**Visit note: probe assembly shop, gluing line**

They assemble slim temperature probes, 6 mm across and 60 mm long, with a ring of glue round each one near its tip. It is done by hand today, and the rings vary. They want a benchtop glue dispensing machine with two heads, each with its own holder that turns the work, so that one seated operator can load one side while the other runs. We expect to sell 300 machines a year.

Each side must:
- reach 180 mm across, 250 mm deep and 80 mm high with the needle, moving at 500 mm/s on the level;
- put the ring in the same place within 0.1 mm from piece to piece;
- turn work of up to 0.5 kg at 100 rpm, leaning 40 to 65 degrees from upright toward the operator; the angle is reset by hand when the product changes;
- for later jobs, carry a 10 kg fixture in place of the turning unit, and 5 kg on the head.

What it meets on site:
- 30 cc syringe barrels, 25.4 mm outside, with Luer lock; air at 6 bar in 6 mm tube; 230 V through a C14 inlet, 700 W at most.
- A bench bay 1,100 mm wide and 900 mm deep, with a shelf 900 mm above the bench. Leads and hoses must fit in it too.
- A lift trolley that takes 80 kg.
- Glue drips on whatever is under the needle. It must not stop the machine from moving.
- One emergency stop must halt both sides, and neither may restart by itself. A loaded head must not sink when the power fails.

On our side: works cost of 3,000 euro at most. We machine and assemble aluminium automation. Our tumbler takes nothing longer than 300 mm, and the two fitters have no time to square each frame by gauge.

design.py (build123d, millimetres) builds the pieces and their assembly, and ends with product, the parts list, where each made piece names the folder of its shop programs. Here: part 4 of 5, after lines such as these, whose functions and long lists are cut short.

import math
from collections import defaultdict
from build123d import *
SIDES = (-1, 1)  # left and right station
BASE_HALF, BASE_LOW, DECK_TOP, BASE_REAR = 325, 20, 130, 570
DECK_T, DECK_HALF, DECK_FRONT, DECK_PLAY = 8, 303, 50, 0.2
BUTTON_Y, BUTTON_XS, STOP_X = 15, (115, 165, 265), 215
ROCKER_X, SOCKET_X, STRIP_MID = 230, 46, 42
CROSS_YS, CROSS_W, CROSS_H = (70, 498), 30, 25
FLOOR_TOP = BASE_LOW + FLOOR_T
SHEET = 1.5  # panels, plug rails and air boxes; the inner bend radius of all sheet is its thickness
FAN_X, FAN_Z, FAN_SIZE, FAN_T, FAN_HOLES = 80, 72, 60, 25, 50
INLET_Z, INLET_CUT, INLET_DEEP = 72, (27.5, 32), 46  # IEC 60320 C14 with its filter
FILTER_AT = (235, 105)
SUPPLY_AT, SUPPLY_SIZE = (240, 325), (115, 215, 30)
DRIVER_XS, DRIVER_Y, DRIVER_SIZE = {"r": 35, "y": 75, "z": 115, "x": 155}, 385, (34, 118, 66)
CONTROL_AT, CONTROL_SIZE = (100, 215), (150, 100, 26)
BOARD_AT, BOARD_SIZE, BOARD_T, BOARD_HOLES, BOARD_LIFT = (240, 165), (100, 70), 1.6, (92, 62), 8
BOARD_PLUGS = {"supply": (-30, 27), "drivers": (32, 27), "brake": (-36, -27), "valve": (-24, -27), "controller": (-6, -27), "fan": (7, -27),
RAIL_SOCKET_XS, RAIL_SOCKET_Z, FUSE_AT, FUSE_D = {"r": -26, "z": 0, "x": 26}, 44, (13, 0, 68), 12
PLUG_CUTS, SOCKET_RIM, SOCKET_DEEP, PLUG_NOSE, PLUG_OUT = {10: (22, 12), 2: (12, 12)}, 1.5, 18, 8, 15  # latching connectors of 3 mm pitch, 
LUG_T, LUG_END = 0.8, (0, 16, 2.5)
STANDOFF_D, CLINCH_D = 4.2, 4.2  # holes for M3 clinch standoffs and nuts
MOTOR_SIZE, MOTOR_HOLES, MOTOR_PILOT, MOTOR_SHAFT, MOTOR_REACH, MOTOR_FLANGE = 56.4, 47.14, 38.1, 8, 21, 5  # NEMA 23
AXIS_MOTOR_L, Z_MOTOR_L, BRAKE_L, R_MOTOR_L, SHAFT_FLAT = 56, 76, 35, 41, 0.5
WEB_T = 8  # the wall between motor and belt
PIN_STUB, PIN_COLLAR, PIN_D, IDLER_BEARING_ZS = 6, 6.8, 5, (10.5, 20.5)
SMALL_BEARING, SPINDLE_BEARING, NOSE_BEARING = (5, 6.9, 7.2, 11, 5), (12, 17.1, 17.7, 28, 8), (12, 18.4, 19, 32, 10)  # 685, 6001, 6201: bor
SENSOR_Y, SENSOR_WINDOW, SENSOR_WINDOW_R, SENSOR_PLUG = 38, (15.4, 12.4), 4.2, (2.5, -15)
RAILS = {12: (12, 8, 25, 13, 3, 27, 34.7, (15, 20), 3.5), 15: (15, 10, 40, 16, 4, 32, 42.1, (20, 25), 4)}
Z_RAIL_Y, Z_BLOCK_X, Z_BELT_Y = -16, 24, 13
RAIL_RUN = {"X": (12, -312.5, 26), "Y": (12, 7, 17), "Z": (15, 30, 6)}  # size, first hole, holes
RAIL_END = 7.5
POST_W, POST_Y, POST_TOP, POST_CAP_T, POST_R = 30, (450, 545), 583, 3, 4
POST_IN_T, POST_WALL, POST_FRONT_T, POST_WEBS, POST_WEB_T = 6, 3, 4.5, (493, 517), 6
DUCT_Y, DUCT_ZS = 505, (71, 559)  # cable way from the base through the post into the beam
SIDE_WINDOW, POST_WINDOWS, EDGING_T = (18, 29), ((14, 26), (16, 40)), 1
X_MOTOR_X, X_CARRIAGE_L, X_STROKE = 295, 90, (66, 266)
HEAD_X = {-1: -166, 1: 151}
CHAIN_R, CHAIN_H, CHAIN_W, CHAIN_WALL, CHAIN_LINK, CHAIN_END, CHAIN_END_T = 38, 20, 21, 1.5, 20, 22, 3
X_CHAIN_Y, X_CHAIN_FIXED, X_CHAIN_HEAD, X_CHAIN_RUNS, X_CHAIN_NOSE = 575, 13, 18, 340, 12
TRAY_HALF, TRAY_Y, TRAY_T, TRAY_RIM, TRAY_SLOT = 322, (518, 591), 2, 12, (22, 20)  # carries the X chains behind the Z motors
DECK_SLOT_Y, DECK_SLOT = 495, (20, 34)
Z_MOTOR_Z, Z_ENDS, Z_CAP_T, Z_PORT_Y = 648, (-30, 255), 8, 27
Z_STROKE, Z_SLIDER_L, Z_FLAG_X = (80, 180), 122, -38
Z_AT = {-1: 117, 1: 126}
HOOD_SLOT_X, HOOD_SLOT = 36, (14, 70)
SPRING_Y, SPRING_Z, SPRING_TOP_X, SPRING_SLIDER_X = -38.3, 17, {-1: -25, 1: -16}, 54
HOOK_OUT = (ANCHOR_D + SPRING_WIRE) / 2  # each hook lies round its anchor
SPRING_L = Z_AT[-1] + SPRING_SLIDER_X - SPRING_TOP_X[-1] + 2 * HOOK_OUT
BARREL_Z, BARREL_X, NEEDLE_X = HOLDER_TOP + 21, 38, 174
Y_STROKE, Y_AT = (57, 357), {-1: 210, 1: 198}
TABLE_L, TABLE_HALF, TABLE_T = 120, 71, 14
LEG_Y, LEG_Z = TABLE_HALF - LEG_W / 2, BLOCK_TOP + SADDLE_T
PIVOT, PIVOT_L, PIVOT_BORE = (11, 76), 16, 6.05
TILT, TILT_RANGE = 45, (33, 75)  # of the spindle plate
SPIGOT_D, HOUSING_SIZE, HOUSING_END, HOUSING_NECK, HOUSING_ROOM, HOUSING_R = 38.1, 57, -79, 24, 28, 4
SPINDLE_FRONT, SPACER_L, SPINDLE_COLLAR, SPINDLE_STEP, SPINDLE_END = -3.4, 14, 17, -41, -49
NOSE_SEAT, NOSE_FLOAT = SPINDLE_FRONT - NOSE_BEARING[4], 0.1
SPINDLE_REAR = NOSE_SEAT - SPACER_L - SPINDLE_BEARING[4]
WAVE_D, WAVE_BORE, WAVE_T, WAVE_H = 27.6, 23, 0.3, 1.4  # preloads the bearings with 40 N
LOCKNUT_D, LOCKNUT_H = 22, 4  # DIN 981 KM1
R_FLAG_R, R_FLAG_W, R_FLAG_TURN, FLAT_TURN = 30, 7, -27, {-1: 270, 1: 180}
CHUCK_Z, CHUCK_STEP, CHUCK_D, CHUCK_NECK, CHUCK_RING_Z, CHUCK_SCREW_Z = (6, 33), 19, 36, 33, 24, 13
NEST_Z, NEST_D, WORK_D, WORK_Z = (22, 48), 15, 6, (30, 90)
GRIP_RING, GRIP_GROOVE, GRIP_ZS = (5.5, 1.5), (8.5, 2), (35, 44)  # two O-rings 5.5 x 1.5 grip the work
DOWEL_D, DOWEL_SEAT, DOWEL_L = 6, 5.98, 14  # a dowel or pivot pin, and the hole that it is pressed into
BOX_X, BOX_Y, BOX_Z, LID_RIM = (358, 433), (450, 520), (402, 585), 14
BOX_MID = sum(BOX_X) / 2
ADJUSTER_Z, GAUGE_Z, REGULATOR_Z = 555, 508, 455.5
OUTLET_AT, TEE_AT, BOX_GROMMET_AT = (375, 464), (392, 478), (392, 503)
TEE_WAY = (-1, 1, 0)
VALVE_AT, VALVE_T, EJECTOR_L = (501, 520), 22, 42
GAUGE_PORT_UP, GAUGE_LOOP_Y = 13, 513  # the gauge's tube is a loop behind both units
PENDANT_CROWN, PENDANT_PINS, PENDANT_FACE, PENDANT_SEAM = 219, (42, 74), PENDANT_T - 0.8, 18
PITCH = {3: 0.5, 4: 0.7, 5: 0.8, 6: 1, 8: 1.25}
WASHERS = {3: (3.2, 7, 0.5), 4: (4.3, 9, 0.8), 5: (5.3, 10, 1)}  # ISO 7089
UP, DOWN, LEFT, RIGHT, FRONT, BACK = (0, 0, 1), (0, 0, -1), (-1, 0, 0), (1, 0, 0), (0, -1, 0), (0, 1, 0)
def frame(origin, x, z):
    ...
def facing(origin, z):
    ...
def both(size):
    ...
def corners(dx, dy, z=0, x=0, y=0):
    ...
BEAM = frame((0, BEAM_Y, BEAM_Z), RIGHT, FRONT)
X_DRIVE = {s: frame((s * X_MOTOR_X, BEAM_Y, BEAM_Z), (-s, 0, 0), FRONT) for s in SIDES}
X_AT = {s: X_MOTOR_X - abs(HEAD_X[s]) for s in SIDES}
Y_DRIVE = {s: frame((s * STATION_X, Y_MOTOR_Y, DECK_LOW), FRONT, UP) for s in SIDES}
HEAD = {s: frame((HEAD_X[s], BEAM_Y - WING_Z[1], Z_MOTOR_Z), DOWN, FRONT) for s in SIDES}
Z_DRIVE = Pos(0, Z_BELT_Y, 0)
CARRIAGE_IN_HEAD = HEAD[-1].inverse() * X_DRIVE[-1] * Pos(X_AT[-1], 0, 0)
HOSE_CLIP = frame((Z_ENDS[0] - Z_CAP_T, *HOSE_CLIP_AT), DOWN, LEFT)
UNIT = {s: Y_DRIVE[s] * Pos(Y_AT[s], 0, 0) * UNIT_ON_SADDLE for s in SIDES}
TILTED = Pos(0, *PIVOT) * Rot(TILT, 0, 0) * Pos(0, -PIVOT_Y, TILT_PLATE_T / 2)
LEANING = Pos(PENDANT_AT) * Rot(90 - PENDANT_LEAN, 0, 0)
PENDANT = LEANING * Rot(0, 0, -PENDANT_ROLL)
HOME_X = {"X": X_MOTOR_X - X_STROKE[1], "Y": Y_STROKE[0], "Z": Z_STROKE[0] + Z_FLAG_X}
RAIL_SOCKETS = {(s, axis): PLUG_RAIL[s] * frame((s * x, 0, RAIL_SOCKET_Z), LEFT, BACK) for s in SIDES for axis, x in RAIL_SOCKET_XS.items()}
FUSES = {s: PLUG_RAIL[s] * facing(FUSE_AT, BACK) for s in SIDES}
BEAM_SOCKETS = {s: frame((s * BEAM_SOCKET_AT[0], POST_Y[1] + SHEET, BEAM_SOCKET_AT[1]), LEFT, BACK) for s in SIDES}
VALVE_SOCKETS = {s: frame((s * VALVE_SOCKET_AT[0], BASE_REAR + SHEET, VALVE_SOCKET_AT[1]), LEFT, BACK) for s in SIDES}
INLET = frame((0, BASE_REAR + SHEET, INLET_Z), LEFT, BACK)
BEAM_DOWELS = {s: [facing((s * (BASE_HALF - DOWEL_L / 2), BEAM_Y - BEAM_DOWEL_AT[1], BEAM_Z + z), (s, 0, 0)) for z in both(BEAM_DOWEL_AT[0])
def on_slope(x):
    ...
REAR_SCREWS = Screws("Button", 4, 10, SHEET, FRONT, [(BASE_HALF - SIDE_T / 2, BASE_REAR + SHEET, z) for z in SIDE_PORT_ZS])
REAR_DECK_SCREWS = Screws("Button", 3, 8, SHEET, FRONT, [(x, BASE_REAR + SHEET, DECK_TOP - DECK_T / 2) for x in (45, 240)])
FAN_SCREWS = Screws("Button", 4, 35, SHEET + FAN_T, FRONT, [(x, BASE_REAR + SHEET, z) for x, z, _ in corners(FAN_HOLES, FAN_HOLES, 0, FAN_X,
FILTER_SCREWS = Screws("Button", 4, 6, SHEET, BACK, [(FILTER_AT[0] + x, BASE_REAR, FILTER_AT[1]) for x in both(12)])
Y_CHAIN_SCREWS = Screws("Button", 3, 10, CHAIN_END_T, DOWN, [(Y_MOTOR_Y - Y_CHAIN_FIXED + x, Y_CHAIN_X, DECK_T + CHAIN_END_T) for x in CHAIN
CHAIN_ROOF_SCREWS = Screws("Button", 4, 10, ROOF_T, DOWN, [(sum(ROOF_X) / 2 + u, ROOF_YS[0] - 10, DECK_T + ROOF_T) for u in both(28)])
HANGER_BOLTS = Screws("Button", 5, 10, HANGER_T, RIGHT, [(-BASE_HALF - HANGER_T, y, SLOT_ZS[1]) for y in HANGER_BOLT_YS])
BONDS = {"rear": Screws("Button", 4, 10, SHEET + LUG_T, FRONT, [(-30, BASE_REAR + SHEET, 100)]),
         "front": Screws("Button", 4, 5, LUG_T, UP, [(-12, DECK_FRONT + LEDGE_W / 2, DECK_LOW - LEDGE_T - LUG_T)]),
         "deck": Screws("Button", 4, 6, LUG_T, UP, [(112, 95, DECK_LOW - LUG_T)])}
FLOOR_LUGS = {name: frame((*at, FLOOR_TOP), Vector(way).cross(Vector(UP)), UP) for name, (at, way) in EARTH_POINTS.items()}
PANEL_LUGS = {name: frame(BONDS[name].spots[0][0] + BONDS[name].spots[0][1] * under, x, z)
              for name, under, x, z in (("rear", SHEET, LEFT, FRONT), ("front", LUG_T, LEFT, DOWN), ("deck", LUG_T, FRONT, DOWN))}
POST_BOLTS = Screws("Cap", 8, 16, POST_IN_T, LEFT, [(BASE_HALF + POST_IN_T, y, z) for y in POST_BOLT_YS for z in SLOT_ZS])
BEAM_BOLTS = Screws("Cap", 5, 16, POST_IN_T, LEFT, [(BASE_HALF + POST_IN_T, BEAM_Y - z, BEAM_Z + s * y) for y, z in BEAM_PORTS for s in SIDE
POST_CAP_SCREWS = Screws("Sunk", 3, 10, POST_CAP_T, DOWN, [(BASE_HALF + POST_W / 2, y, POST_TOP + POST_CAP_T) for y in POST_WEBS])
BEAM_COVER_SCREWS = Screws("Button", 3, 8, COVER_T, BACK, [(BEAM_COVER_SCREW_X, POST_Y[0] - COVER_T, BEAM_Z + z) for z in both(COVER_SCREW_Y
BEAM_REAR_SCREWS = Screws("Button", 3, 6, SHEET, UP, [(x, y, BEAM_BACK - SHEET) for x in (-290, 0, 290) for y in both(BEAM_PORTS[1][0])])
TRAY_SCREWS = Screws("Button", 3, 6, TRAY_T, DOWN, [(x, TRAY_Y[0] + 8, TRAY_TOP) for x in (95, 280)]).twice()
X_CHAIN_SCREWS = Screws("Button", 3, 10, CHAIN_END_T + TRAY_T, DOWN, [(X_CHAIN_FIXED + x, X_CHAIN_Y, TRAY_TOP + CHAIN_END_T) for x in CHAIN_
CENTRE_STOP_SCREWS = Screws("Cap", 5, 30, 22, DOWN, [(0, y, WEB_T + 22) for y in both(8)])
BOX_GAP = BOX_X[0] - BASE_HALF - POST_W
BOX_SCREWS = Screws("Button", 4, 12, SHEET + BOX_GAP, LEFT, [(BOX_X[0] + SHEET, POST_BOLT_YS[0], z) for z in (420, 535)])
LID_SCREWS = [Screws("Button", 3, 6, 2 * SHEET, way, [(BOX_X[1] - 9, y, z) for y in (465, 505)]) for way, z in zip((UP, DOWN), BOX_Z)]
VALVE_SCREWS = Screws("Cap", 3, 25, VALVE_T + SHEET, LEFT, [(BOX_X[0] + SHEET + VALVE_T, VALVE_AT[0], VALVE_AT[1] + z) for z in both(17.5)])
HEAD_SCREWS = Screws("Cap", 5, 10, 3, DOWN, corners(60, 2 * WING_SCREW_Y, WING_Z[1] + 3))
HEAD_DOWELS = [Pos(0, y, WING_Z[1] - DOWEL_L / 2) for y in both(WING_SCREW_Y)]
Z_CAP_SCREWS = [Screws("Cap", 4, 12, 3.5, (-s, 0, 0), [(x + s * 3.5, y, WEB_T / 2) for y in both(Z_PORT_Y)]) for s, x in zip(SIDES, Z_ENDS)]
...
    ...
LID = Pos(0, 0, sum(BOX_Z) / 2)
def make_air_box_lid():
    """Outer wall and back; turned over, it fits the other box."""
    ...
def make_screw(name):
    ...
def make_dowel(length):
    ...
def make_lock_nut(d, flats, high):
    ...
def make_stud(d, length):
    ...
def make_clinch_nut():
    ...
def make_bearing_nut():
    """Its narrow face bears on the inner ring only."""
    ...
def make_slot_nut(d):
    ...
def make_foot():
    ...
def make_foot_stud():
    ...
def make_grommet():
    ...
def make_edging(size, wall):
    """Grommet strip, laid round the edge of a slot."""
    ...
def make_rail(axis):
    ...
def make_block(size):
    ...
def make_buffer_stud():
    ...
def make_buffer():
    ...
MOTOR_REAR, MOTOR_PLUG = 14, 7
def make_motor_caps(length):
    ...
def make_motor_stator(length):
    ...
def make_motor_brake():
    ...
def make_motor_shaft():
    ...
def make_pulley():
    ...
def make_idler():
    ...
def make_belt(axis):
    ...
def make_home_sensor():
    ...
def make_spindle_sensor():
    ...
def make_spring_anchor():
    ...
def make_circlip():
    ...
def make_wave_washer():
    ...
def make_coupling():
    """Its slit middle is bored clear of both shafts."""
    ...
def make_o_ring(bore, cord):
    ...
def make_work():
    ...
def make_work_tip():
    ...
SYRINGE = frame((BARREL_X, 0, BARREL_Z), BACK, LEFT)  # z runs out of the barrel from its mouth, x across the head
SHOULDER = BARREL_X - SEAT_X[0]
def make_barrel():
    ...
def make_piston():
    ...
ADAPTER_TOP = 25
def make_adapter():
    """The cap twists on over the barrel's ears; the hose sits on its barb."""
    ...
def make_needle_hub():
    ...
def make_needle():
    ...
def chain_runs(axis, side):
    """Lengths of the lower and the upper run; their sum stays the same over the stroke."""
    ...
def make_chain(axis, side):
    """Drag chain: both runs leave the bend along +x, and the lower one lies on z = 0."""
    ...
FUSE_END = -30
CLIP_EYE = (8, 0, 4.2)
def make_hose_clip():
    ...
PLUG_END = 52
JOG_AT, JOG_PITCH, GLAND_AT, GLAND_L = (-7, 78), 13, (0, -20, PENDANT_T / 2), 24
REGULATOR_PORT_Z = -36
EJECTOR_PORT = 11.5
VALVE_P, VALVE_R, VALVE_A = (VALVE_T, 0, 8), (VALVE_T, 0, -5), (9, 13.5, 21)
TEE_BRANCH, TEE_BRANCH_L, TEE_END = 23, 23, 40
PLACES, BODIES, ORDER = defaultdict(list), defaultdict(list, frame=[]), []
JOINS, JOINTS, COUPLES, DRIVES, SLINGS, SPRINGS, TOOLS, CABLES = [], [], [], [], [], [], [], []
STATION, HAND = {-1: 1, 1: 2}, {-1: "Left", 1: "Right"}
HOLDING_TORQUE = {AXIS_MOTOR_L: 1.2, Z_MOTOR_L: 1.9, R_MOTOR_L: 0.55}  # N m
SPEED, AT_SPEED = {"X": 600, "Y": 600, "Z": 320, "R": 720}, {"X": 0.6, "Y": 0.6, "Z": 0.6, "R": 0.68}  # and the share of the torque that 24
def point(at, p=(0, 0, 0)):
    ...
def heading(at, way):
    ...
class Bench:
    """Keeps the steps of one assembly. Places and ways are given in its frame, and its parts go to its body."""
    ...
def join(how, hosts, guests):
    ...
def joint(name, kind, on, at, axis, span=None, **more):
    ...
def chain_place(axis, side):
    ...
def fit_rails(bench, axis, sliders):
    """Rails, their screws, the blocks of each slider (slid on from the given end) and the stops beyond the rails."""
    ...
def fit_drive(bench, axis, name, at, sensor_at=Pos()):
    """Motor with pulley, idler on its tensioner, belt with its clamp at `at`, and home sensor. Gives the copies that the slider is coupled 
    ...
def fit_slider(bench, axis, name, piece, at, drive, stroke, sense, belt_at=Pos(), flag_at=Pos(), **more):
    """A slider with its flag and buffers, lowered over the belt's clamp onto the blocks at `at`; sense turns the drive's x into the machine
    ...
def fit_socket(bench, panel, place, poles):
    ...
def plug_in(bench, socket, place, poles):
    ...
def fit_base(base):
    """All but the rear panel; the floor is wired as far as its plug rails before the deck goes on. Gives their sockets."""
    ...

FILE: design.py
def close_base(base, sockets):
    """The leads of tables, gantry and heads are plugged in from the rear, and the rear panel goes on last."""
    for socket in sockets:
        plug_in(base, *socket)
    rear = base.aside()
    panel = rear.put(UP, 0, "Rear panel")
    rear.put(FRONT, 40, *[("Fan", facing((x, BASE_REAR, FAN_Z), FRONT)) for x in both(FAN_X)])
    rear.screw(FAN_SCREWS.twice())
    rear.nut(FAN_SCREWS.twice())
    inlet = rear.put(BACK, 65, ("Mains inlet", INLET))
    join("snap", panel, inlet)
    join("press", inlet, rear.put(FRONT, 35, ("Inlet boot", INLET)))
    valves = [fit_socket(rear, panel, place, 2) for place in VALVE_SOCKETS.values()]
    rear.put(BACK, 20, ("Air filter", Pos(FILTER_AT[0], BASE_REAR + SHEET, FILTER_AT[1])))
    rear.screw(FILTER_SCREWS)
    rear.put(FRONT, 10, ("Earth lug", PANEL_LUGS["rear"]))
    rear.screw(BONDS["rear"])
    rear.nut(BONDS["rear"])
    base.bring("rear panel", rear, BACK, 65)
    for screws in (REAR_SCREWS, REAR_DECK_SCREWS):
        base.screw(screws.twice())
    for socket in valves:
        plug_in(base, *socket)


def fit_post(base, s):
    upright = base.aside()
    join("snap", upright.put(UP, 0, f"{HAND[s]} post"), upright.put((-s, 0, 0), 12, ("Post bush", frame((s * BASE_HALF, DUCT_Y, DUCT_ZS[0]), BACK, (s, 0, 0)))))
    base.bring(f"{HAND[s].lower()} post", upright, (s, 0, 0), 40)
    base.screw(POST_BOLTS.on(s))


def fit_gantry(base):
    """The beam goes onto the left post by its dowels, and the right post onto those of beam and side. Gives the two X carriages and the heads' sockets."""
    fit_post(base, -1)
    beam, carriages = base.aside(), {}
    channel = beam.put(UP, 0, ("Beam", BEAM))
    fit_rails(beam.on(BEAM), "X", [(f"x{STATION[s]}", HEAD_X[s], (s, 0, 0)) for s in SIDES])
    for s in SIDES:
        half, name = beam.on(X_DRIVE[s]), f"x{STATION[s]}"
        carriages[s] = fit_slider(half, "X", name, "X carriage", X_AT[s], fit_drive(half, "X", name, X_AT[s]), [X_MOTOR_X - x for x in X_STROKE], -s)
        join("press", channel, beam.put((s, 0, 0), 15, *[("Dowel", p) for p in BEAM_DOWELS[s]]))
    beam.on(BEAM).put(UP, 40, "Centre stop")
    beam.on(BEAM).screw(CENTRE_STOP_SCREWS)
    base.bring("beam", beam, RIGHT, 20)
    base.screw(BEAM_BOLTS.on(-1))
    fit_post(base, 1)
    base.screw(BEAM_BOLTS)
    base.put(UP, 20, *[("Post cap", Pos(s * (BASE_HALF + POST_W / 2), 0, POST_TOP)) for s in SIDES])
    base.screw(POST_CAP_SCREWS.twice())
    base.put(FRONT, 30, ("Beam cover", BEAM))
    base.screw(BEAM_COVER_SCREWS.twice())
    back = base.aside()
    cover = back.put(UP, 0, ("Beam rear cover", BEAM))
    sockets = [fit_socket(back, cover, place, 10) for place in BEAM_SOCKETS.values()]
    base.bring("beam rear cover", back, BACK, 30)
    base.on(BEAM).screw(BEAM_REAR_SCREWS)
    base.put(UP, 30, "Chain tray")
    base.screw(TRAY_SCREWS)
    return carriages, sockets


def fit_head(base, s, carriage):
    x, z = f"x{STATION[s]}", f"z{STATION[s]}"
    head = base.on(HEAD[s], x)
    join("press", carriage, head.put(UP, 20, *[("Dowel", CARRIAGE_IN_HEAD * p) for p in HEAD_DOWELS]))
    housing = head.aside()
    housing.put(UP, 0, "Z housing")
    drive = fit_drive(housing.on(Z_DRIVE), "Z", z, Z_AT[s], Z_DRIVE.inverse())
    housing.put(RIGHT, 20, "Z bottom cap")
    housing.screw(Z_CAP_SCREWS[1])
    head.bring(f"{z} housing", housing, UP, 130)
    head.screw(HEAD_SCREWS.at(CARRIAGE_IN_HEAD))
    fit_rails(head, "Z", [(z, Z_AT[s], LEFT)])
    head.put(UP, 40, ("Spring anchor", Pos(SPRING_TOP_X[s], SPRING_Y, WEB_T)))
    ends = [(SPRING_TOP_X[s] - HOOK_OUT + along, SPRING_Y, SPRING_Z) for along in (0, SPRING_L)]
    spring, = head.put(UP, 40, ("Balance spring", frame(ends[0], BACK, RIGHT)))
    SPRINGS.append({"copy": spring, "from": [x, point(HEAD[s], ends[0])], "to": [z, point(HEAD[s], ends[1])]})
    # No interlock: the program keeps the needle off the rotary unit, and Z has its full stroke once the table stands clear
    fit_slider(head, "Z", z, "Z slider", Z_AT[s], drive, Z_STROKE, -1, Z_DRIVE, Pos(Z_FLAG_X, 0, 0), after={f"y{STATION[s]}": -TABLE_L})
    top = head.aside()
    top.put(UP, 0, "Motor hood")
    top.put(DOWN, 20, ("Chain shelf", SHELF[s]))
    top.screw(SHELF_SCREWS.at(SHELF[s]))
    top.put(LEFT, 20, "Z top cap")
    top.screw(HOOD_SCREWS)
    top.put(LEFT, 15, ("Hose clip", HOSE_CLIP))
    top.screw(HOSE_CLIP_SCREW)
    head.bring(f"{z} hood", top, LEFT, 110)
    head.put(UP, 30, "Z cover")
    for screws in Z_CAP_SCREWS[:1] + Z_COVER_SCREWS:
        head.screw(screws)

    slide = head.on(Pos(Z_AT[s], 0, 0), z)
    slide.put(UP, 20, "Tool plate")
    slide.screw(PLATE_SCREWS)
    holder = slide.aside()
    holder.put(UP, 0, "Syringe holder")
    holder.put(UP, 20, "Barrel clamp", "Barrel seat")
    holder.screw(CLAMP_SCREWS)
    holder.screw(SEAT_SCREWS)
    slide.bring(f"{z} holder", holder, UP, 20)
    slide.screw(HOLDER_SCREWS)
    *_, needle = slide.on(SYRINGE).put(UP, 130, "Barrel", "Piston", "Adapter", "Needle hub", "Needle")
    for screws in (BARREL_SIDE_SCREW[s], BARREL_FRONT_SCREW, LUER_SCREW):
        slide.screw(screws)
    TOOLS.append({"on": needle, "at": point(slide.at, (NEEDLE_X, 0, BARREL_Z)), "payload_kg": 5})  # the slide's rating

    chain, = base.put("threaded", 0, (f"{HAND[s]} X chain", chain_place("X", s)))
    base.screw(X_CHAIN_SCREWS.on(s))
    base.nut(X_CHAIN_SCREWS.on(s))
    head.screw(SHELF_CHAIN_SCREWS.at(SHELF[s]))
    SLINGS.append([chain, "frame", x])


def fit_spindle(unit, tilt, r, turn):
    """The spindle box of one station; gives its bench and the plate."""
    spindle = unit.aside(TILTED * Rot(0, 0, turn), r)
    spindle.put(UP, 0, "Spindle")
    for bearing, z in (("Nose bearing", NOSE_SEAT), ("Spindle bearing", SPINDLE_REAR)):
        spindle.put(DOWN, 40, (f"{bearing} inner ring", Pos(0, 0, z)), (f"{bearing} outer ring", Pos(0, 0, z), tilt))
        if z > SPINDLE_REAR:
            spindle.put(DOWN, 40, ("Inner spacer", Pos(0, 0, z - SPACER_L)))
    spindle.put(DOWN, 25, ("Locknut", Pos(0, 0, SPINDLE_REAR - LOCKNUT_H)))
    spindle.put(DOWN, 20, "Coupling")
    spindle.screw(COUPLING_SCREWS[0])
    box = unit.aside(TILTED, tilt)
    box.put(UP, 0, "Spindle housing")
    box.put(UP, 45, ("Wave washer", Pos(0, 0, SPINDLE_REAR - WAVE_H)))
    box.bring(f"{r} spindle", spindle, UP, 70)
    box.put(UP, 40, ("Circlip", Pos(0, 0, SPINDLE_FRONT)))
    plate = box.put(UP, 50, "Spindle plate")
    rear = Pos(0, 0, HOUSING_END)
    caps, _, motor_shaft = box.put(DOWN, 30, ("Spindle motor", rear), ("Spindle motor stator", rear), ("Spindle motor shaft", rear * Rot(0, 0, turn), r))
    box.screw(R_MOTOR_SCREWS)
    nose = box.on(Rot(0, 0, turn), r)
    nose.put(RIGHT, 30, (COUPLING_SCREWS[1].name, COUPLING_SCREWS[1].places[0]))
    nose.put(UP, 25, "Spindle flag")
    chuck = nose.aside()
    body = chuck.put(UP, 0, "Chuck")
    nest = chuck.put(UP, 20, "Nest")
    join("press", body, nest)
    grips = [chuck.put(UP, 20, ("Grip ring", Pos(0, 0, z)))[0] for z in GRIP_ZS]
    chuck.put(UP, 30, ("Chuck ring", Pos(0, 0, CHUCK_RING_Z)))
    nose.bring(f"{r} chuck", chuck, UP, 25)
    nose.screw(CHUCK_SCREW)
    work = nose.put(UP, 30, "Work", "Work tip")
    join("press", grips, work[:1])  # the rings are squeezed on it all round
    TOOLS.append({"on": nest[0], "at": point(box.at, (0, 0, WORK_Z[1] - 16)), "payload_kg": 0.5})
    box.put(LEFT, 25, "Spindle sensor")
    box.screw(R_SENSOR_SCREWS)
    for place in PIVOT_PINS:
        join("press", plate, box.on(place).put(UP, 15, "Pivot pin"))
    joint(r, "hinge", tilt, box.at * Pos(0, 0, (SPINDLE_FRONT + SPINDLE_REAR) / 2), UP)
    DRIVES.append({"joint": r, "by": [caps, motor_shaft], "rated": round(HOLDING_TORQUE[R_MOTOR_L] * AT_SPEED["R"], 2), "peak": HOLDING_TORQUE[R_MOTOR_L], "speed": SPEED["R"]})
    return box, plate


def fit_table(base, s):
    y, tilt, r = (f"{axis}{STATION[s]}" for axis in ("y", "tilt", "r"))
    saddle, unit = base.on(Y_DRIVE[s] * Pos(Y_AT[s], 0, 0), y), base.aside(UNIT[s], y)
    saddle.put(UP, 30, *[("Table leg", Pos(0, v, 0)) for v in both(LEG_Y)])
    table = unit.put(UP, 0, "Table")
    join("press", table, unit.put(UP, 15, *[("Dowel", p) for p in RISER_DOWELS]))
    unit.put(UP, 20, "Riser")
    unit.screw(RISER_SCREWS)
    quadrant = unit.put(BACK, 20, "Quadrant")
    unit.screw(QUADRANT_SCREWS)
    box, plate = fit_spindle(unit, tilt, r, FLAT_TURN[s])
    unit.bring(f"{r} spindle box", box, LEFT, 120)
    unit.put(LEFT, 20, "Pivot ear")
    unit.screw(EAR_SCREWS)
    unit.on(TILTED, tilt).screw(LOCK_SCREW)
    joint(tilt, "hinge", y, UNIT[s] * Pos(0, *PIVOT), RIGHT, [a - TILT for a in TILT_RANGE], holds_by=plate + quadrant)
    base.bring(f"{y} table", unit, UP, 15)
    saddle.screw(TABLE_SCREWS)
    unit = base.on(UNIT[s], y)
    unit.put(LEFT, 20, "Chain bracket")
    unit.screw(BRACKET_SCREWS)
    chain, = base.put("threaded", 0, (f"{HAND[s]} Y chain", chain_place("Y", s)))
    base.screw(Y_CHAIN_SCREWS.at(Y_DRIVE[s]))
    unit.screw(BRACKET_CHAIN_SCREWS)
    unit.put(DOWN, 7, *[("Lock nut M3", p) for p in BRACKET_CHAIN_SCREWS.nuts])
    base.on(Y_DRIVE[s]).put(UP, 30, "Chain roof")
    base.on(Y_DRIVE[s]).screw(CHAIN_ROOF_SCREWS)
    SLINGS.append([chain, "frame", y])
    TOOLS.append({"on": table[0], "at": point(UNIT[s], (0, TABLE_L / 2, 0)), "payload_kg": 10})  # the Y slide's rating, for a fixture in the rotary unit's place

def fit_air_box(base, s):
    box = base.aside()
    shell = box.put(UP, 0, f"{HAND[s]} air box")
    join("press", shell, box.nut(VALVE_SCREWS.on(s), "Clinch nut"))
    at = {z: box.on(frame((s * BOX_MID, BOX_Y[0], z), DOWN if (s, z) == (-1, ADJUSTER_Z) else RIGHT, FRONT)) for z in (REGULATOR_Z, GAUGE_Z, ADJUSTER_Z)}
    regulator, knob = at[REGULATOR_Z].put(DOWN, 80, "Regulator", "Regulator knob")
    join("press", [regulator], [knob])
    at[REGULATOR_Z].put(UP, 35, "Regulator nut")
    case, dial, pointer = at[GAUGE_Z].put(UP, 50, "Gauge", "Gauge dial", "Gauge pointer")
    join("crimp", [case], [dial])
    join("press", [dial], [pointer])
    at[GAUGE_Z].put(DOWN, 75, ("Gauge nut", Pos(0, 0, -SHEET - 4)))
    at[ADJUSTER_Z].put(DOWN, 80, "Suck-back adjuster")
    at[ADJUSTER_Z].put(UP, 20, "Adjuster nut")
    for piece, (x, y), z, way in [("Air outlet", OUTLET_AT, BOX_Z[1], UP)] + [("Air tee", TEE_AT, BOX_Z[0], DOWN)] * (s > 0):
        port = box.on(frame((s * x, y, z), TEE_WAY, way))
        port.put(UP, 20, piece)
        port.put(DOWN, 16, ("Bulkhead nut", Pos(0, 0, -SHEET - 2.5)))
    join("snap", shell, box.put(DOWN, 10, ("Grommet", Pos(s * BOX_GROMMET_AT[0], BOX_GROMMET_AT[1], BOX_Z[0]))))
    box.on(frame((s * (BOX_X[0] + SHEET), *VALVE_AT), (s, 0, 0), UP)).put((0, s, 0), 45, "Valve", "Valve coil")
    box.screw(VALVE_SCREWS.on(s))
    base.put((s, 0, 0), 10, ("Box spacer", Pos(s * (BOX_X[0] - BOX_GAP / 2) - BOX_GAP / 2, 0, 0)))
    base.bring(f"{HAND[s].lower()} air box", box, (s, 0, 0), 20)
    base.screw(BOX_SCREWS.on(s))
    cover = base.aside()
    lid = cover.put(UP, 0, ("Air box lid", LID * Rot(0, 90 - 90 * s, 0)))
    for screws in LID_SCREWS:
        join("press", lid, cover.nut(screws.on(s), "Clinch nut"))
    if s < 0:
        join("snap", lid, cover.put(BACK, 10, ("Grommet", facing((-BOX_MID, BOX_Y[1], REGULATOR_Z), FRONT))))
    base.bring(f"{HAND[s].lower()} lid", cover, (s, 0, 0), 90)
    for screws in LID_SCREWS:
        base.screw(screws.on(s))


FERRITE = facing((-107, -114, 12.2), (1, 0, 0.33))


def fit_pendant(base):
    base.put(LEFT, 20, ("Pendant holder", LEANING))
    base.screw(HANGER_BOLTS)
    base.on(PENDANT).put(UP, 15, *[("Hanger pin", Pos(0, s, 0)) for s in PENDANT_PINS])
    base.on(PENDANT).put([(0, 8, 0), (0, 0, 8), (-40, 0, 20)], 0, "Pendant", "Pendant bezel", "Pendant screen", "Pendant number keys", "Pendant jog keys", "Pendant gland")
    base.on(frame((-SOCKET_X, 0, STRIP_MID), RIGHT, FRONT)).put(UP, 20, "Pendant plug")
    base.put(FRONT, 20, ("Ferrite", FERRITE))


# ---------------------------------------------------------------- Cables and hoses

POWER, SIGNAL, HOSE, SMALL_HOSE = 5, 3, 6, 4  # outside diameters
BEND = 4.5  # radius of a bend, in diameters
SHEATH, AIR, EARTH = "black rubber", "#deddd2 plastic", "#9ab52a plastic"
MOTOR_PLUG_AT = {length: (MOTOR_SIZE / 2 + MOTOR_PLUG + 3, 0, MOTOR_PLUG - length) for length in HOLDING_TORQUE}
INLET_TAB_Y = BASE_REAR + SHEET - INLET_DEEP - 8
LANES = {POWER: (-5.5, -1), SIGNAL: (0, 4), HOSE: (5, 0)}  # in a drag chain: across it, and toward the inside of its bend


def spot(at, p=(0, 0, 0)):
    return (at * Pos(p)).position


def bent(body, d, *points):
    """Straight runs between these points, joined by round bends."""
    points = [Vector(p) for p in points]
    ways = [(b - a).normalized() for a, b in zip(points, points[1:])]
    turns = [0, *[math.tan(math.radians(a.get_angle(b)) / 2) for a, b in zip(ways, ways[1:])], 0]
    room = [0.98 * (b - a).length / max(u + v, 0.01) for a, b, u, v in zip(points, points[1:], turns, turns[1:])]
    route = [(points[0], ways[0])]
    for k, (a, b) in enumerate(zip(ways, ways[1:])):
        r, turn, corner = min(BEND * d, *room[k:k + 2]), turns[k + 1], points[k + 1]
        middle = [(corner + (b - a).normalized() * r * (math.hypot(1, turn) - 1), a + b)] if turn > 0.4 else []
        route += [(corner - a * r * turn, a), *middle, (corner + b * r * turn, b)]
    return [(body, p, way) for p, way in route + [(points[-1], ways[-1])]]


def hung(body, first, last, *points):
    """A free curve through these points, which leaves along `first` and arrives along `last`."""
    points = [Vector(p) for p in points]
    ways = [(b - a).normalized() + (c - b).normalized() for a, b, c in zip(points, points[1:], points[2:])]
    return [(body, p, Vector(way)) for p, way in zip(points, [first, *ways, last])]


def in_chain(axis, side, d):
    """The way through a drag chain, from inside its fixed end to its moving end."""
    place, body, (low, top) = chain_place(axis, side), f"{axis.lower()}{STATION[side]}", chain_runs(axis, side)
    y, r, mid = LANES[d][0] * (-side if axis == "X" else 1), CHAIN_R - LANES[d][1], CHAIN_H / 2 + CHAIN_R
    route = [("frame", (low - CHAIN_END - 4, y, mid - r), LEFT), ("frame", (0, y, mid - r), LEFT), ("frame", (-r, y, mid), UP),
             (body, (0, y, mid + r), RIGHT), (body, (top, y, mid + r), RIGHT)]
    return [(b, spot(place, p), Vector(heading(place, way))) for b, p, way in route]


def cable(d, *legs, finish=SHEATH):
    route = [stop for leg in legs for stop in leg]
    route = [a for a, b in zip(route, route[1:]) if (a[1] - b[1]).length > 1] + route[-1:]
    CABLES.append({"d": d, "finish": finish, "through": [[body, [round(v, 1) for v in p], [round(v, 3) for v in way.normalized()]] for body, p, way in route]})


def fixed(d, *points, finish=SHEATH):
    cable(d, bent("frame", d, *points), finish=finish)


def driver_plug(s, axis, y, z=6):
    return Vector(s * DRIVER_XS[axis] - 3.5, DRIVER_Y + y, FLOOR_TOP + DRIVER_SIZE[2] + z)


def control_plug(s, x, edge):
    """A terminal in the controller's front (-1) or rear (1) strip, taken from above."""
    return Vector(s * (CONTROL_AT[0] + x), CONTROL_AT[1] + edge * (CONTROL_SIZE[1] / 2 - 5), FLOOR_TOP + CONTROL_SIZE[2] - 2)


def board_plug(s, name):
    return Vector(s * BOARD_AT[0] + BOARD_PLUGS[name][0], BOARD_AT[1] + BOARD_PLUGS[name][1], BASE_LOW + BOARD_LIFT + BOARD_T)


def supply_terminal(s, k):
    return Vector(s * SUPPLY_AT[0] + 9.5 * k, SUPPLY_AT[1] - SUPPLY_SIZE[1] / 2 + 8, FLOOR_TOP + 18)


def down_to(p, z):
    return [Vector(p.X, p.Y, z), p]


def up_from(p, z):
    return down_to(p, z)[::-1]


def looped(p, z, reach=60):
    """To a terminal from height z, by a loop that lets the floor come down or the rear panel come off."""
    return [(p.X, p.Y - reach / 4, z), (p.X, p.Y + reach, z), (p.X, p.Y + reach, 66), *down_to(p, 66)]


def lead_end(place, d, z):
    """Where the motor's or the sensor's cores leave a plug or its socket; the motor's lie toward the machine's middle."""
    return spot(place, (math.copysign(4, place.position.X) * (1 if d == POWER else -1), 0, z))


def wire_base(s):
    """Mains, 24 V, the front panel and the fan."""
    tab_z, over, mains = STRIP_MID + 5.5, FLOOR_TOP + CROSS_H + 9, INLET_Z + 5.5
    rocker = [[(x, 25, tab_z), (x, 38, tab_z), (x, 58, over), (x, 95, over)] for x in (s * (ROCKER_X - 5), s * (ROCKER_X + 5))]
    slack = [(s * 5, y, z) for y, z in ((430, mains), (430, 114), (390, 114), (390, 40), (350, 40), (350, 114), (310, 114), (310, mains), (120, mains))]
    fixed(POWER, (s * 5, INLET_TAB_Y, mains), *slack, (s * (ROCKER_X - 5), 120, 84), *rocker[0][::-1])
    fixed(POWER, *rocker[1], (s * (ROCKER_X + 5), 150, 100), *looped(supply_terminal(s, 3), 100))
    fixed(POWER, *up_from(supply_terminal(s, -3), 74), *down_to(board_plug(s, "supply"), 74))
    for terminal, x in ((supply_terminal(s, -2), -2.5), (board_plug(s, "supply") + Vector(5.5, 0, 0), 2.5)):
        fuse = spot(FUSES[s], (0, 0, FUSE_END)) + Vector(x, 0, 0)
        fixed(POWER, *up_from(terminal, fuse.Z), fuse - Vector(0, 50, 0), fuse)
    fixed(POWER, *up_from(board_plug(s, "drivers"), 104), (s * 205, DRIVER_Y + 20, 94), driver_plug(s, "x", 20) + Vector(s * 11.5, 0, 0))
    for near, far in zip("xzy", "zyr"):
        fixed(POWER, driver_plug(s, near, 20) - Vector(s * 11.5, 0, 0), driver_plug(s, far, 20) + Vector(s * 11.5, 0, 0))
    for axis, x in DRIVER_XS.items():
        plug = driver_plug(s, axis, -46)
        fixed(SIGNAL, *up_from(control_plug(s, 0.8 * (x - CONTROL_AT[0]), 1), plug.Z), plug - Vector(0, 30, 0), plug)
    fixed(SIGNAL, *up_from(board_plug(s, "controller"), 66), *down_to(control_plug(s, 58, -1), 66))
    for x, end in zip(BUTTON_XS, (control_plug(s, 10, -1), control_plug(s, 25, -1), board_plug(s, "reset"))):
        fixed(SIGNAL, spot(on_slope(s * x), (0, 0, -37)), spot(on_slope(s * x), (0, 0, -62)), (s * x, 95, 62), *looped(end, 92))
    fixed(SIGNAL, spot(on_slope(s * STOP_X), (0, 0, -34)), spot(on_slope(s * STOP_X), (0, 0, -60)), (s * STOP_X, 90, 64), *looped(board_plug(s, "stop"), 96))
    fixed(SIGNAL, (s * SOCKET_X, 10, STRIP_MID), (s * SOCKET_X, 30, STRIP_MID), (s * SOCKET_X, 52, over), (s * SOCKET_X, 125, over), *looped(control_plug(s, SOCKET_X - CONTROL_AT[0], -1), 92))
    fan = Vector(s * (FAN_X + 17), BASE_REAR - FAN_T, FAN_Z + 27.5)
    fixed(SIGNAL, fan, fan - Vector(0, 22, 0), (fan.X, 470, 111), (s * 286, 470, 111), (s * 286, 260, 111), *looped(board_plug(s, "fan"), 111, -45))


def wire_plug_rail(s):
    """From the three sockets to drivers and controller, and the Z brake's lead to the board."""
    for k, axis in enumerate(RAIL_SOCKET_XS):
        motor, sensor = [lead_end(RAIL_SOCKETS[s, axis], d, -SOCKET_DEEP) for d in (POWER, SIGNAL)]
        fixed(POWER, motor, *[(motor.X, 410 - 10 * k, z) for z in (motor.Z, 116)], *down_to(driver_plug(s, axis, 42 - 7 * k, 12), 116))
        fixed(SIGNAL, sensor, (sensor.X, 295 + 8 * k, sensor.Z), *down_to(control_plug(s, 22 - 30 * k, 1), sensor.Z))
    brake = spot(RAIL_SOCKETS[s, "z"], (0, -4, -SOCKET_DEEP))
    fixed(SIGNAL, *up_from(board_plug(s, "brake"), brake.Z), (brake.X, 330, brake.Z), brake)


def wire_table(s):
    """Y motor and sensor under the deck; R motor and sensor through the Y chain."""
    y, tilt, unit = f"y{STATION[s]}", f"tilt{STATION[s]}", UNIT[s]
    plug, driver = spot(Y_DRIVE[s], MOTOR_PLUG_AT[AXIS_MOTOR_L]), driver_plug(s, "y", 46)
    fixed(POWER, driver, driver + Vector(0, 16, 0), plug - Vector(0, 18, 0), plug)
    fixed(SIGNAL, *up_from(spot(Y_DRIVE[s], (HOME_X["Y"], SENSOR_Y, SENSOR_PLUG[1])), 90), (s * 180, 445, 104), (s * 180, 300, 104), *down_to(control_plug(s, 52, 1), 104))
    for d in (POWER, SIGNAL):
        chain = in_chain("Y", s, d)
        entry, end, start = chain[0][1], chain[-1][1], lead_end(RAIL_SOCKETS[s, "r"], d, PLUG_OUT)
        under = bent("frame", d, start, (start.X, 508 - 3 * d, start.Z), (entry.X, DECK_SLOT_Y + 5, 85 + 3 * d), (entry.X, DECK_SLOT_Y + 5, entry.Z), entry)
        if d == POWER:
            plug = spot(unit * TILTED * Pos(0, 0, HOUSING_END), MOTOR_PLUG_AT[R_MOTOR_L])
            loop = [spot(unit, p) for p in ((-78, 54, 28), (-42, 64, 13), (25, 56, 12), (58, 72, 18), (68, 104, 30))]
            leg = hung(y, BACK, LEFT, end, *loop, plug)
        else:
            loop = [spot(unit * TILTED, p) for p in ((-47, -12, -26), (-47, 20, -22), (-44, 35, -6), (-38, 20, 8), (-34, 4, 8))]
            leg = hung(y, BACK, heading(unit * TILTED, FRONT), end, spot(unit, (-78, 46, 39)), spot(unit, (-58, 52, 62)), *loop)
        moving = 1 if d == POWER else 5
        cable(d, under, chain, leg[:-moving], [(tilt, p, way) for _, p, way in leg[-moving:]])


def wire_gantry(s):
    """X and Z motors and sensors: from the plug rail through post and beam. The head's leads plug into the beam, and run through the X chain into the hood."""
    x, head = f"x{STATION[s]}", HEAD_X[s]
    for axis, y in (("x", DUCT_Y - 3), ("z", DUCT_Y + 3)):
        for d, duct, low, high in ((POWER, 347.5, 66, 574), (SIGNAL, 339, 75, 567)):
            start = lead_end(RAIL_SOCKETS[s, axis], d, PLUG_OUT)
            post = [start, *[start + Vector(0, 8, 0)] * (d == SIGNAL), (start.X, y, low), (s * duct, y, low), (s * duct, y, high), (s * 305, y, high), (s * 280, y + 6, high)]
            if axis == "x":
                end = spot(X_DRIVE[s], MOTOR_PLUG_AT[AXIS_MOTOR_L] if d == POWER else (HOME_X["X"] + SENSOR_PLUG[0], SENSOR_Y, SENSOR_PLUG[1] + 3))
                turn = [(s * 205, y + 6, high)] if d == POWER else [(s * 255, y + 6, high), (s * 220, y + 22, high - 12)]
                fixed(d, *post, *turn, (turn[-1][0], end.Y, end.Z), end)
                continue
            socket, plug = [lead_end(BEAM_SOCKETS[s], d, z) for z in (-SOCKET_DEEP, PLUG_OUT)]
            fixed(d, *post, (s * 160, y + 6, high), (s * 105, 520 - 2 * d, socket.Z), (socket.X, 520 - 2 * d, socket.Z), socket)
            chain = in_chain("X", s, d)
            entry, end = chain[0][1], chain[-1][1]
            rise = [plug, (plug.X, TRAY_Y[1] + 6, plug.Z), (s * 3, entry.Y, 542), (s * 3, entry.Y, entry.Z), entry]
            slot_z, lane = Z_MOTOR_Z - HOOD_SLOT_X + 1, head + (Z_BELT_Y if d == POWER else 28)
            turn = lane if s < 0 else min(lane, head - 27)
            behind = [(turn, end.Y, end.Z), *[(u, X_CHAIN_Y + 6 + d, slot_z) for u in sorted({turn, lane})]]
            motor = [(lane, spot(HEAD[s], (0, 0, 2 - Z_MOTOR_L)).Y, slot_z)]
            sensor = [(lane, 490, slot_z), *[spot(HEAD[s], (HOME_X["Z"], SENSOR_Y, SENSOR_PLUG[1] + z)) for z in (-13, 0)]]
            cable(d, bent("frame", d, *rise), chain, bent(x, d, end, *behind, *(motor if d == POWER else sensor)))


# Free hoses and leads, as they hang
# The left box hose passes outside the sweep of its chain's loop, the right one above it
BOX_HOSE = {-1: [(-374, 480, 626), (-376, 525, 636), (-379, 597, 643), (-363, 626, 661), (-328, 642, 676), (-273, 644, 667), (-227, 641, 642), (-152, 636, 605),
                 (-61, 634, 596), (4, 637, 599), (33, 609, 608), (4, 581, 614)],
            1: [(370, 467, 628), (349, 495, 672), (303, 565, 708), (250, 615, 687), (193, 626, 632), (132, 640, 599), (51, 645, 596), (-12, 644, 602), (-43, 614, 613), (-12, 583, 621)]}
HOOD_HOSE = {-1: [(-116, 575, 675), (-90, 533, 682), (-98, 482, 689)], 1: [(112, 576, 674), (86, 538, 681), (100, 487, 692), (140, 470, 696)]}
HEAD_HOSE = {-1: [(-158, 460, 708), (-188, 445, 737), (-235, 425, 748), (-276, 405, 726), (-292, 390, 686), (-274, 372, 637), (-217, 355, 586), (-177, 352, 550)],
             1: [(230, 458, 702), (252, 424, 707), (230, 392, 695), (196, 381, 672), (152, 368, 641), (131, 359, 603), (139, 353, 558)]}
VALVE_LEAD = {-1: [(-386, 506, 357), (-376, 522, 317), (-362, 552, 276), (-345, 595, 180), (-326, 620, 115)], 1: [(405, 506, 348), (416, 535, 248), (407, 575, 181), (368, 612, 126), (325, 624, 98)]}
SUPPLY_HOSE = [(391, 482, 323), (393, 510, 250), (389, 550, 189), (370, 584, 139), (325, 591, 109)]
CROSS_HOSE = [(364, 520, 376), (360, 550, 373), (330, 572, 370), (272, 570, 370), (214, 570, 388), (150, 570, 450), (60, 566, 510), (-200, 566, 520), (-330, 570, 500), (-382, 562, 466)]
PENDANT_LEAD = [(-164, -100, 2.5), (-237, -86, 2.5), (-317, -45, 2.5), (-400, 45, 2.5), (-500, 160, 2.5), (-506, 206, 2.5), (-460, 204, 2.5), (-406, 95, 2.5), (-362, 28, 2.5),
                (-322, -8, 2.5), (-296, 28, 2.5), (-297, 80, 2.5), (-305, 150, 3), (-326, 188, 11)]


def pipe_air(s):
    """Inside one air box, its valve lead, and the hose through the X chain to the syringe."""
    x, z = f"x{STATION[s]}", f"z{STATION[s]}"
    valve, port_y, top = frame((s * (BOX_X[0] + SHEET), *VALVE_AT), (s, 0, 0), UP), BOX_Y[0] - REGULATOR_PORT_Z, REGULATOR_Z + 27
    p, r = [spot(valve, (port[0] + 7, 0, port[2])) for port in (VALVE_P, VALVE_R)]
    a, outlet = spot(valve, (VALVE_A[0], -s * (VALVE_A[1] + 3), VALVE_A[2])), Vector(s * OUTLET_AT[0], OUTLET_AT[1], BOX_Z[1])
    gauge = [(BOX_Y[0] + 49, REGULATOR_Z + GAUGE_PORT_UP), (GAUGE_LOOP_Y, REGULATOR_Z + GAUGE_PORT_UP), (GAUGE_LOOP_Y, GAUGE_Z), (port_y, GAUGE_Z)]
    for points in ([(s * BOX_MID, y, h) for y, h in gauge],
                   [(s * (BOX_MID + 12), port_y, top), (s * (BOX_MID + 12), port_y, top + 10), (s * (BOX_MID + 12), p.Y, p.Z), p],
                   [a, (a.X, outlet.Y + 4, a.Z), outlet - Vector(0, 0, 22), outlet - Vector(0, 0, 14)],
                   [(s * (BOX_MID - 12), port_y, top), (s * (BOX_MID - 12), port_y, GAUGE_Z + 5), (s * BOX_MID, port_y, GAUGE_Z + 25), (s * BOX_MID, port_y, ADJUSTER_Z - EJECTOR_PORT)],
                   [r, (s * 426, r.Y, r.Z), (s * 426, port_y, ADJUSTER_Z), (s * (BOX_MID + EJECTOR_PORT), port_y, ADJUSTER_Z)]):
        fixed(SMALL_HOSE, *points, finish=AIR)
    coil, bush, rear = spot(valve, (25, s * 5, 49)), Vector(s * BOX_GROMMET_AT[0], BOX_GROMMET_AT[1], BOX_Z[0] - 8), spot(VALVE_SOCKETS[s], (0, 0, -SOCKET_DEEP))
    cable(SMALL_HOSE, bent("frame", SMALL_HOSE, coil, (s * 422, 511, coil.Z), (s * 422, 511, 455), bush + Vector(0, 0, 28), bush),
          hung("frame", DOWN, FRONT, bush, *VALVE_LEAD[s], spot(VALVE_SOCKETS[s], (0, 0, PLUG_OUT))))
    fixed(SIGNAL, rear, (rear.X, 530, rear.Z), (s * 294, 490, 111), (s * 294, 230, 111), *looped(board_plug(s, "valve"), 111, -45))
    chain, barb = in_chain("X", s, HOSE), spot(HEAD[s] * Pos(Z_AT[s], 0, 0) * SYRINGE, (0, 0, ADAPTER_TOP))
    eye = spot(HEAD[s] * HOSE_CLIP, CLIP_EYE)
    loop = hung(x, (-s, 0, 0), (s, 0, 0), chain[-1][1], *HOOD_HOSE[s], eye - Vector(s * 5, 0, 0)) + hung(x, (s, 0, 0), DOWN, eye + Vector(s * 5, 0, 0), *HEAD_HOSE[s], barb)
    cable(HOSE, hung("frame", UP, (s, 0, 0), outlet + Vector(0, 0, 15.5), *BOX_HOSE[s], chain[0][1]), chain, loop[:-3], [(z, p, way) for _, p, way in loop[-3:]], finish=AIR)


def wire_machine():
    for s in SIDES:
        for wire in (wire_base, wire_plug_rail, wire_table, wire_gantry, pipe_air):
            wire(s)
    low, high = [{name: spot(p, LUG_END) for name, p in lugs.items()} for lugs in (FLOOR_LUGS, PANEL_LUGS)]
    high["inlet"] = Vector(low["inlet"].X, INLET_TAB_Y, INLET_Z - 5.5)
    for name, (a, b) in {name: (low[name], high[name]) for name in low}.items():
        front = [(a.X, 92, a.Z), (a.X, 92, 50), (a.X, 150, 50), (a.X, 150, 90), (a.X, 95, 90), (a.X, 95, b.Z)]
        slack = {"inlet": [(a.X, 470, a.Z), (-13, 470, 46), (-13, 400, 46), (-13, 400, b.Z), (b.X, 490, b.Z)],
                 "rear": [(a.X, 558, a.Z), (-42, 558, 54), (-42, 470, 54), (-24, 470, 84), (b.X, 535, 62), (b.X, b.Y, 62)]}
        fixed(SIGNAL, a, *slack.get(name, front), b, finish=EARTH)
    stops = [[spot(on_slope(s * STOP_X), (0, -y, -28)) for y in (7, 22)[::-s]] for s in SIDES]
    fixed(SIGNAL, *stops[0], *stops[1])  # joins the two stop buttons
    tee = Vector(*TEE_AT, BOX_Z[0])
    fixed(HOSE, tee + Vector(0, 0, 14), (*TEE_AT, REGULATOR_Z - 27), finish=AIR)
    cable(HOSE, hung("frame", DOWN, LEFT, tee - Vector(0, 0, TEE_END), *SUPPLY_HOSE, (FILTER_AT[0] + 32, BASE_REAR + SHEET + 20, FILTER_AT[1])), finish=AIR)
    cable(HOSE, hung("frame", TEE_WAY, FRONT, tee + Vector(TEE_WAY).normalized() * TEE_BRANCH_L - Vector(0, 0, TEE_BRANCH), *CROSS_HOSE, (-BOX_MID, BOX_Y[1] + 6, REGULATOR_Z)), [("frame", Vector(-BOX_MID, BOX_Y[0] + 49, REGULATOR_Z), Vector(FRONT))], finish=AIR)
    way, gland = heading(FERRITE, DOWN), spot(PENDANT, Vector(GLAND_AT) + Vector(GLAND_L, 0, 0))
    cable(POWER, hung("frame", FRONT, way, (-SOCKET_X, -PLUG_END, STRIP_MID), (-51, -84, 37), (-68, -108, 26), spot(FERRITE, (0, 0, 16))),
          hung("frame", way, heading(PENDANT, LEFT), spot(FERRITE, (0, 0, -16)), *PENDANT_LEAD, gland))


def fit_machine():
    base = Bench(steps=ORDER)
    sockets = fit_base(base)
    for s in SIDES:
        fit_table(base, s)
    carriages, head_sockets = fit_gantry(base)
    for s in SIDES:
        fit_head(base, s, carriages[s])
        fit_air_box(base, s)
    close_base(base, sockets + head_sockets)
    fit_pendant(base)
    wire_machine()


# ---------------------------------------------------------------- The product

PROFILE, PLATE, ALU_SHEET, STEEL_SHEET, STAINLESS = "aluminium 6063-T6", "aluminium 6061-T6", "aluminium 5052-H32", "steel DC01", "stainless steel 303"
ANODISED, BARE, WHITE = "silver anodised aluminium", "aluminium", "#eceef1 paint"
RAIL_SET = {axis: f"profile rail and carriages miniature {size}, standard, {(count - 1) * RAILS[size][2] + 2 * RAIL_END:g} long" for axis, (size, _, count) in RAIL_RUN.items()}
MOTOR = {length: f"NEMA stepper motor 23, 56 x {length}, D shaft 8, {torque} N m, 2.8 A from a 24 V driver" for length, torque in HOLDING_TORQUE.items()}
MOTOR[Z_MOTOR_L] += ", with a spring-applied brake 2 N m, 24 V 5 W"
BUFFER = "polyurethane buffer 10 x 10, 90 Shore A, on a steel stud M4"
FUSE_HOLDER = "panel fuse holder M12, with a fuse 5 x 20, 10 A time-lag"
FOOT = "machine foot, rubber on a steel cup, 40 across, 22 high, M8 stud"
SYRINGE_SET = "dispensing syringe 30 cc with piston, air adapter and Luer lock needle"
BUTTON = "stainless push button GQ19, momentary, changeover, 24 V 2 A"
STOP = "emergency stop button 16 mm, 30 mm head, twist release, 2 NC, with yellow collar"
ROCKER = "mains switch KCD4, red lamp, 2-pole, 16 A 250 V, snap-in"
SOCKET = "D-sub DE-9 panel socket"
TEACH_PENDANT = "teach pendant of the dispensing controller, colour screen and keypad, 5 V"
DRIVER = "two-phase microstep driver, 20 to 50 V, 4.2 A"
CONTROLLER = "four-axis pulse controller for dispensing, 24 V 5 W, 8 inputs for NPN sensors, 8 sinking NPN outputs, serial port"
REGULATOR = "air regulator 0.5 to 7 bar, panel mount, with push-in ports"
GAUGE = "panel pressure gauge 40, 0 to 10 bar, with a rear push-in port"
ADJUSTER = "suck-back ejector with needle valve and silencer, panel mount M10, with push-in ports"
VALVE = "pneumatic solenoid valve 3/2, 24 V DC 3 W, closed at rest, with push-in ports"


def made(folder, material, finish=ANODISED, **more):
    return {"folder": folder, "material": material, "finish": finish, **more}


def bought(name, material, finish, **more):
    return {"bought": name, "material": material, "finish": finish, **more}


def thread(is_male, d, pitch, start, end):
    return {"male": is_male, "d": d, "pitch": pitch, "from": list(start), "to": list(end)}


def male(d, z0, z1, pitch=None, at=(0, 0)):
    return thread(True, d, pitch or PITCH[d], (*at, z0), (*at, z1))


def female(d, z0, z1, pitch=None, at=(0, 0)):
    return thread(False, d, pitch or PITCH[d], (*at, z0), (*at, z1))


def block_threads(size):
    _, _, _, high, *_, pattern, deep = RAILS[size]
    return [female(3, high, high - deep, at=p[:2]) for p in corners(*pattern)]


def copies(piece, shape):
    return [place * shape for place in PLACES[piece]]


def screws_of(piece):
    return copies(piece, make_screw(piece))


def at_work(side, lift, along=0):
    """Joint values that bring the needle `lift` over the work, `along` further down its axis."""
    spot = (UNIT[side] * TILTED * Pos(0, WORK_D / 2, WORK_Z[1] - 16 - along)).position
    tip = (HEAD[side] * Pos(Z_AT[side] + NEEDLE_X, 0, BARREL_Z)).position
    n = STATION[side]
    return {f"x{n}": round(spot.X - tip.X, 1), f"y{n}": round(tip.Y - spot.Y, 1), f"z{n}": round(spot.Z + lift - tip.Z, 1)}


def glue_flow(side):
    syringe = HEAD[side] * Pos(Z_AT[side], 0, 0) * SYRINGE
    return {"of": "glue", "bar": 6, "in": point(syringe, (0, 0, SHOULDER + 30)), "out": point(syringe, (0, 0, BARREL_X - NEEDLE_X + 1)), "bore": 0.8}


if __name__ == "__main__":
    fit_machine()
    assembly = Compound(children=[
        *copies("Front profile", make_front_profile()),  # Front profile
        *copies("Left side", make_left_side()),  # Left side
        *copies("Right side", make_right_side()),  # Right side
        *copies("Left post", make_left_post()),  # Left post
        *copies("Right post", make_right_post()),  # Right post
        *copies("Beam", make_beam()),  # Beam
        *copies("Beam cover", make_beam_cover()),  # Beam cover
        *copies("X carriage", make_x_carriage()),  # X carriage
        *copies("Z housing", make_z_housing()),  # Z housing
        *copies("Z cover", make_z_cover()),  # Z cover
        *copies("Motor hood", make_motor_hood()),  # Motor hood
        *copies("Z slider", make_z_slider()),  # Z slider
        *copies("Chain shelf", make_chain_shelf()),  # Chain shelf
        *copies("Y bed", make_y_bed()),  # Y bed
        *copies("Y cover", make_y_cover()),  # Y cover
        *copies("Cross member", make_cross_member()),  # Cross member
        *copies("Post cap", make_post_cap()),  # Post cap
        *copies("Belt jaw", make_belt_jaw()),  # Belt jaw
        *copies("Belt backer", make_belt_backer()),  # Belt backer
        *copies("Tensioner", make_tensioner()),  # Tensioner
        *copies("Jack block", make_jack_block()),  # Jack block
        *copies("Y stop", make_y_stop()),  # Y stop
        *copies("Z stop", make_z_stop()),  # Z stop
        *copies("Centre stop", make_centre_stop()),  # Centre stop
        *copies("Z top cap", make_z_top_cap()),  # Z top cap
        *copies("Z bottom cap", make_z_bottom_cap()),  # Z bottom cap
        *copies("Tool plate", make_tool_plate()),  # Tool plate
        *copies("Syringe holder", make_syringe_holder()),  # Syringe holder
        *copies("Barrel clamp", make_barrel_clamp()),  # Barrel clamp
        *copies("Barrel seat", make_barrel_seat()),  # Barrel seat
        *copies("Y cap", make_y_cap()),  # Y cap
        *copies("Saddle", make_saddle()),  # Saddle
        *copies("Table leg", make_table_leg()),  # Table leg
        *copies("Table", make_table()),  # Table
        *copies("Riser", make_riser()),  # Riser
        *copies("Pivot ear", make_pivot_ear()),  # Pivot ear
        *copies("Quadrant", make_quadrant()),  # Quadrant
        *copies("Spindle plate", make_spindle_plate()),  # Spindle plate
        *copies("Deck", make_deck()),  # Deck
        *copies("Spindle housing", make_spindle_housing()),  # Spindle housing
        *copies("Front cap", make_front_cap()),  # Front cap
        *copies("Chain bracket", make_chain_bracket()),  # Chain bracket
        *copies("Box spacer", make_box_spacer()),  # Box spacer
        *copies("Beam rear cover", make_beam_rear_cover()),  # Beam rear cover
        *copies("Floor", make_floor()),  # Floor
        *copies("Plug rail", make_plug_rail()),  # Plug rail
        *copies("Chain tray", make_chain_tray()),  # Chain tray
        *copies("Chain roof", make_chain_roof()),  # Chain roof
        *copies("Pendant holder", make_pendant_holder()),  # Pendant holder
        *copies("Home flag", make_home_flag()),  # Home flag
        *copies("Spindle flag", make_spindle_flag()),  # Spindle flag
        *copies("Rear panel", make_rear_panel()),  # Rear panel
        *copies("Left air box", make_left_air_box()),  # Left air box
        *copies("Right air box", make_right_air_box()),  # Right air box
        *copies("Air box lid", make_air_box_lid()),  # Air box lid
        *copies("Idler pin", make_idler_pin()),  # Idler pin
        *copies("Inner spacer", make_inner_spacer()),  # Inner spacer
        *copies("Chuck", make_chuck()),  # Chuck
        *copies("Spindle", make_spindle()),  # Spindle
        *copies("Nest", make_nest()),  # Nest
        *copies("Balance spring", make_balance_spring()),  # Balance spring
        *copies("Relay board", make_relay_board()),  # Relay board
        *copies("X rail", make_rail("X")),  # X rail
        *copies("X block", make_block(12)),  # X block
        *copies("X belt", make_belt("X")),  # X belt
        *copies("Y rail", make_rail("Y")),  # Y rail
        *copies("Y block", make_block(12)),  # Y block
        *copies("Y belt", make_belt("Y")),  # Y belt
        *copies("Z rail", make_rail("Z")),  # Z rail
        *copies("Z block", make_block(15)),  # Z block
        *copies("Z belt", make_belt("Z")),  # Z belt
        *copies("Buffer stud", make_buffer_stud()),  # Buffer stud
        *copies("Buffer", make_buffer()),  # Buffer
        *copies("Axis motor", make_motor_caps(AXIS_MOTOR_L)),  # Axis motor
        *copies("Axis motor stator", make_motor_stator(AXIS_MOTOR_L)),  # Axis motor stator
        *copies("Axis motor shaft", make_motor_shaft()),  # Axis motor shaft
        *copies("Z motor", make_motor_caps(Z_MOTOR_L)),  # Z motor
        *copies("Z motor stator", make_motor_stator(Z_MOTOR_L)),  # Z motor stator
        *copies("Z motor brake", make_motor_brake()),  # Z motor brake
        *copies("Z motor shaft", make_motor_shaft()),  # Z motor shaft
        *copies("Spindle motor", make_motor_caps(R_MOTOR_L)),  # Spindle motor
        *copies("Spindle motor stator", make_motor_stator(R_MOTOR_L)),  # Spindle motor stator
        *copies("Spindle motor shaft", make_motor_shaft()),  # Spindle motor shaft
        *copies("Pulley", make_pulley()),  # Pulley
        *copies("Idler", make_idler()),  # Idler
        *copies("Idler bearing inner ring", ring(*SMALL_BEARING[:2], SMALL_BEARING[4])),  # Idler bearing inner ring
        *copies("Idler bearing outer ring", ring(*SMALL_BEARING[2:])),  # Idler bearing outer ring
        *copies("Spindle bearing inner ring", ring(*SPINDLE_BEARING[:2], SPINDLE_BEARING[4])),  # Spindle bearing inner ring
        *copies("Spindle bearing outer ring", ring(*SPINDLE_BEARING[2:])),  # Spindle bearing outer ring
        *copies("Nose bearing inner ring", ring(*NOSE_BEARING[:2], NOSE_BEARING[4])),  # Nose bearing inner ring
        *copies("Nose bearing outer ring", ring(*NOSE_BEARING[2:])),  # Nose bearing outer ring
        *copies("Idler spacer", ring(PIN_D + 0.2, PIN_COLLAR, IDLER_BEARING_ZS[1] - IDLER_BEARING_ZS[0] - SMALL_BEARING[4])),  # Idler spacer

        *copies("Home sensor", make_home_sensor()),  # Home sensor
        *copies("Spindle sensor", make_spindle_sensor()),  # Spindle sensor
        *copies("Spring anchor", make_spring_anchor()),  # Spring anchor
        *copies("Circlip", make_circlip()),  # Circlip
        *copies("Wave washer", make_wave_washer()),  # Wave washer
        *copies("Locknut", make_bearing_nut()),  # Locknut
        *copies("Coupling", make_coupling()),  # Coupling
        *copies("Chuck ring", make_o_ring(CHUCK_GROOVE[0], 2)),  # Chuck ring
        *copies("Grip ring", make_o_ring(*GRIP_RING)),  # Grip ring
        *copies("Work", make_work()),  # Work
        *copies("Work tip", make_work_tip()),  # Work tip
        *copies("Lock nut M3", make_lock_nut(3, 5.5, 4)),  # Lock nut M3
        *copies("Lock nut M4", make_lock_nut(4, 7, 5)),  # Lock nut M4
        *copies("Dowel", make_dowel(DOWEL_L)),  # Dowel
        *copies("Pivot pin", make_dowel(PIVOT_L)),  # Pivot pin
        *copies("Board standoff", ring(3, STANDOFF_D, BOARD_LIFT)),  # Board standoff
        *copies("Clinch nut", make_clinch_nut()),  # Clinch nut
        *copies("Clinch stud M3x10", make_stud(3, 10)),  # Clinch stud M3x10
        *copies("Clinch stud M4x10", make_stud(4, 10)),  # Clinch stud M4x10
        *copies("Washer M3", ring(*WASHERS[3])),  # Washer M3
        *copies("Washer M4", ring(*WASHERS[4])),  # Washer M4
        *copies("Washer M5", ring(*WASHERS[5])),  # Washer M5
        *copies("Slot nut M5", make_slot_nut(5)),  # Slot nut M5
        *copies("Slot nut M8", make_slot_nut(8)),  # Slot nut M8
        *copies("Foot stud", make_foot_stud()),  # Foot stud
        *copies("Foot", make_foot()),  # Foot
        *copies("Deck bush", make_edging(DECK_SLOT, DECK_T)),  # Deck bush
        *copies("Post bush", make_edging(POST_WINDOWS[0], POST_IN_T)),  # Post bush
        *copies("Grommet", make_grommet()),  # Grommet
        *copies("Hose clip", make_hose_clip()),  # Hose clip
        *copies("Barrel", make_barrel()),  # Barrel
        *copies("Piston", make_piston()),  # Piston
        *copies("Adapter", make_adapter()),  # Adapter
        *copies("Needle hub", make_needle_hub()),  # Needle hub
        *copies("Needle", make_needle()),  # Needle
        *copies("Left X chain", make_chain("X", -1)),  # Left X chain
        *copies("Left Y chain", make_chain("Y", -1)),  # Left Y chain
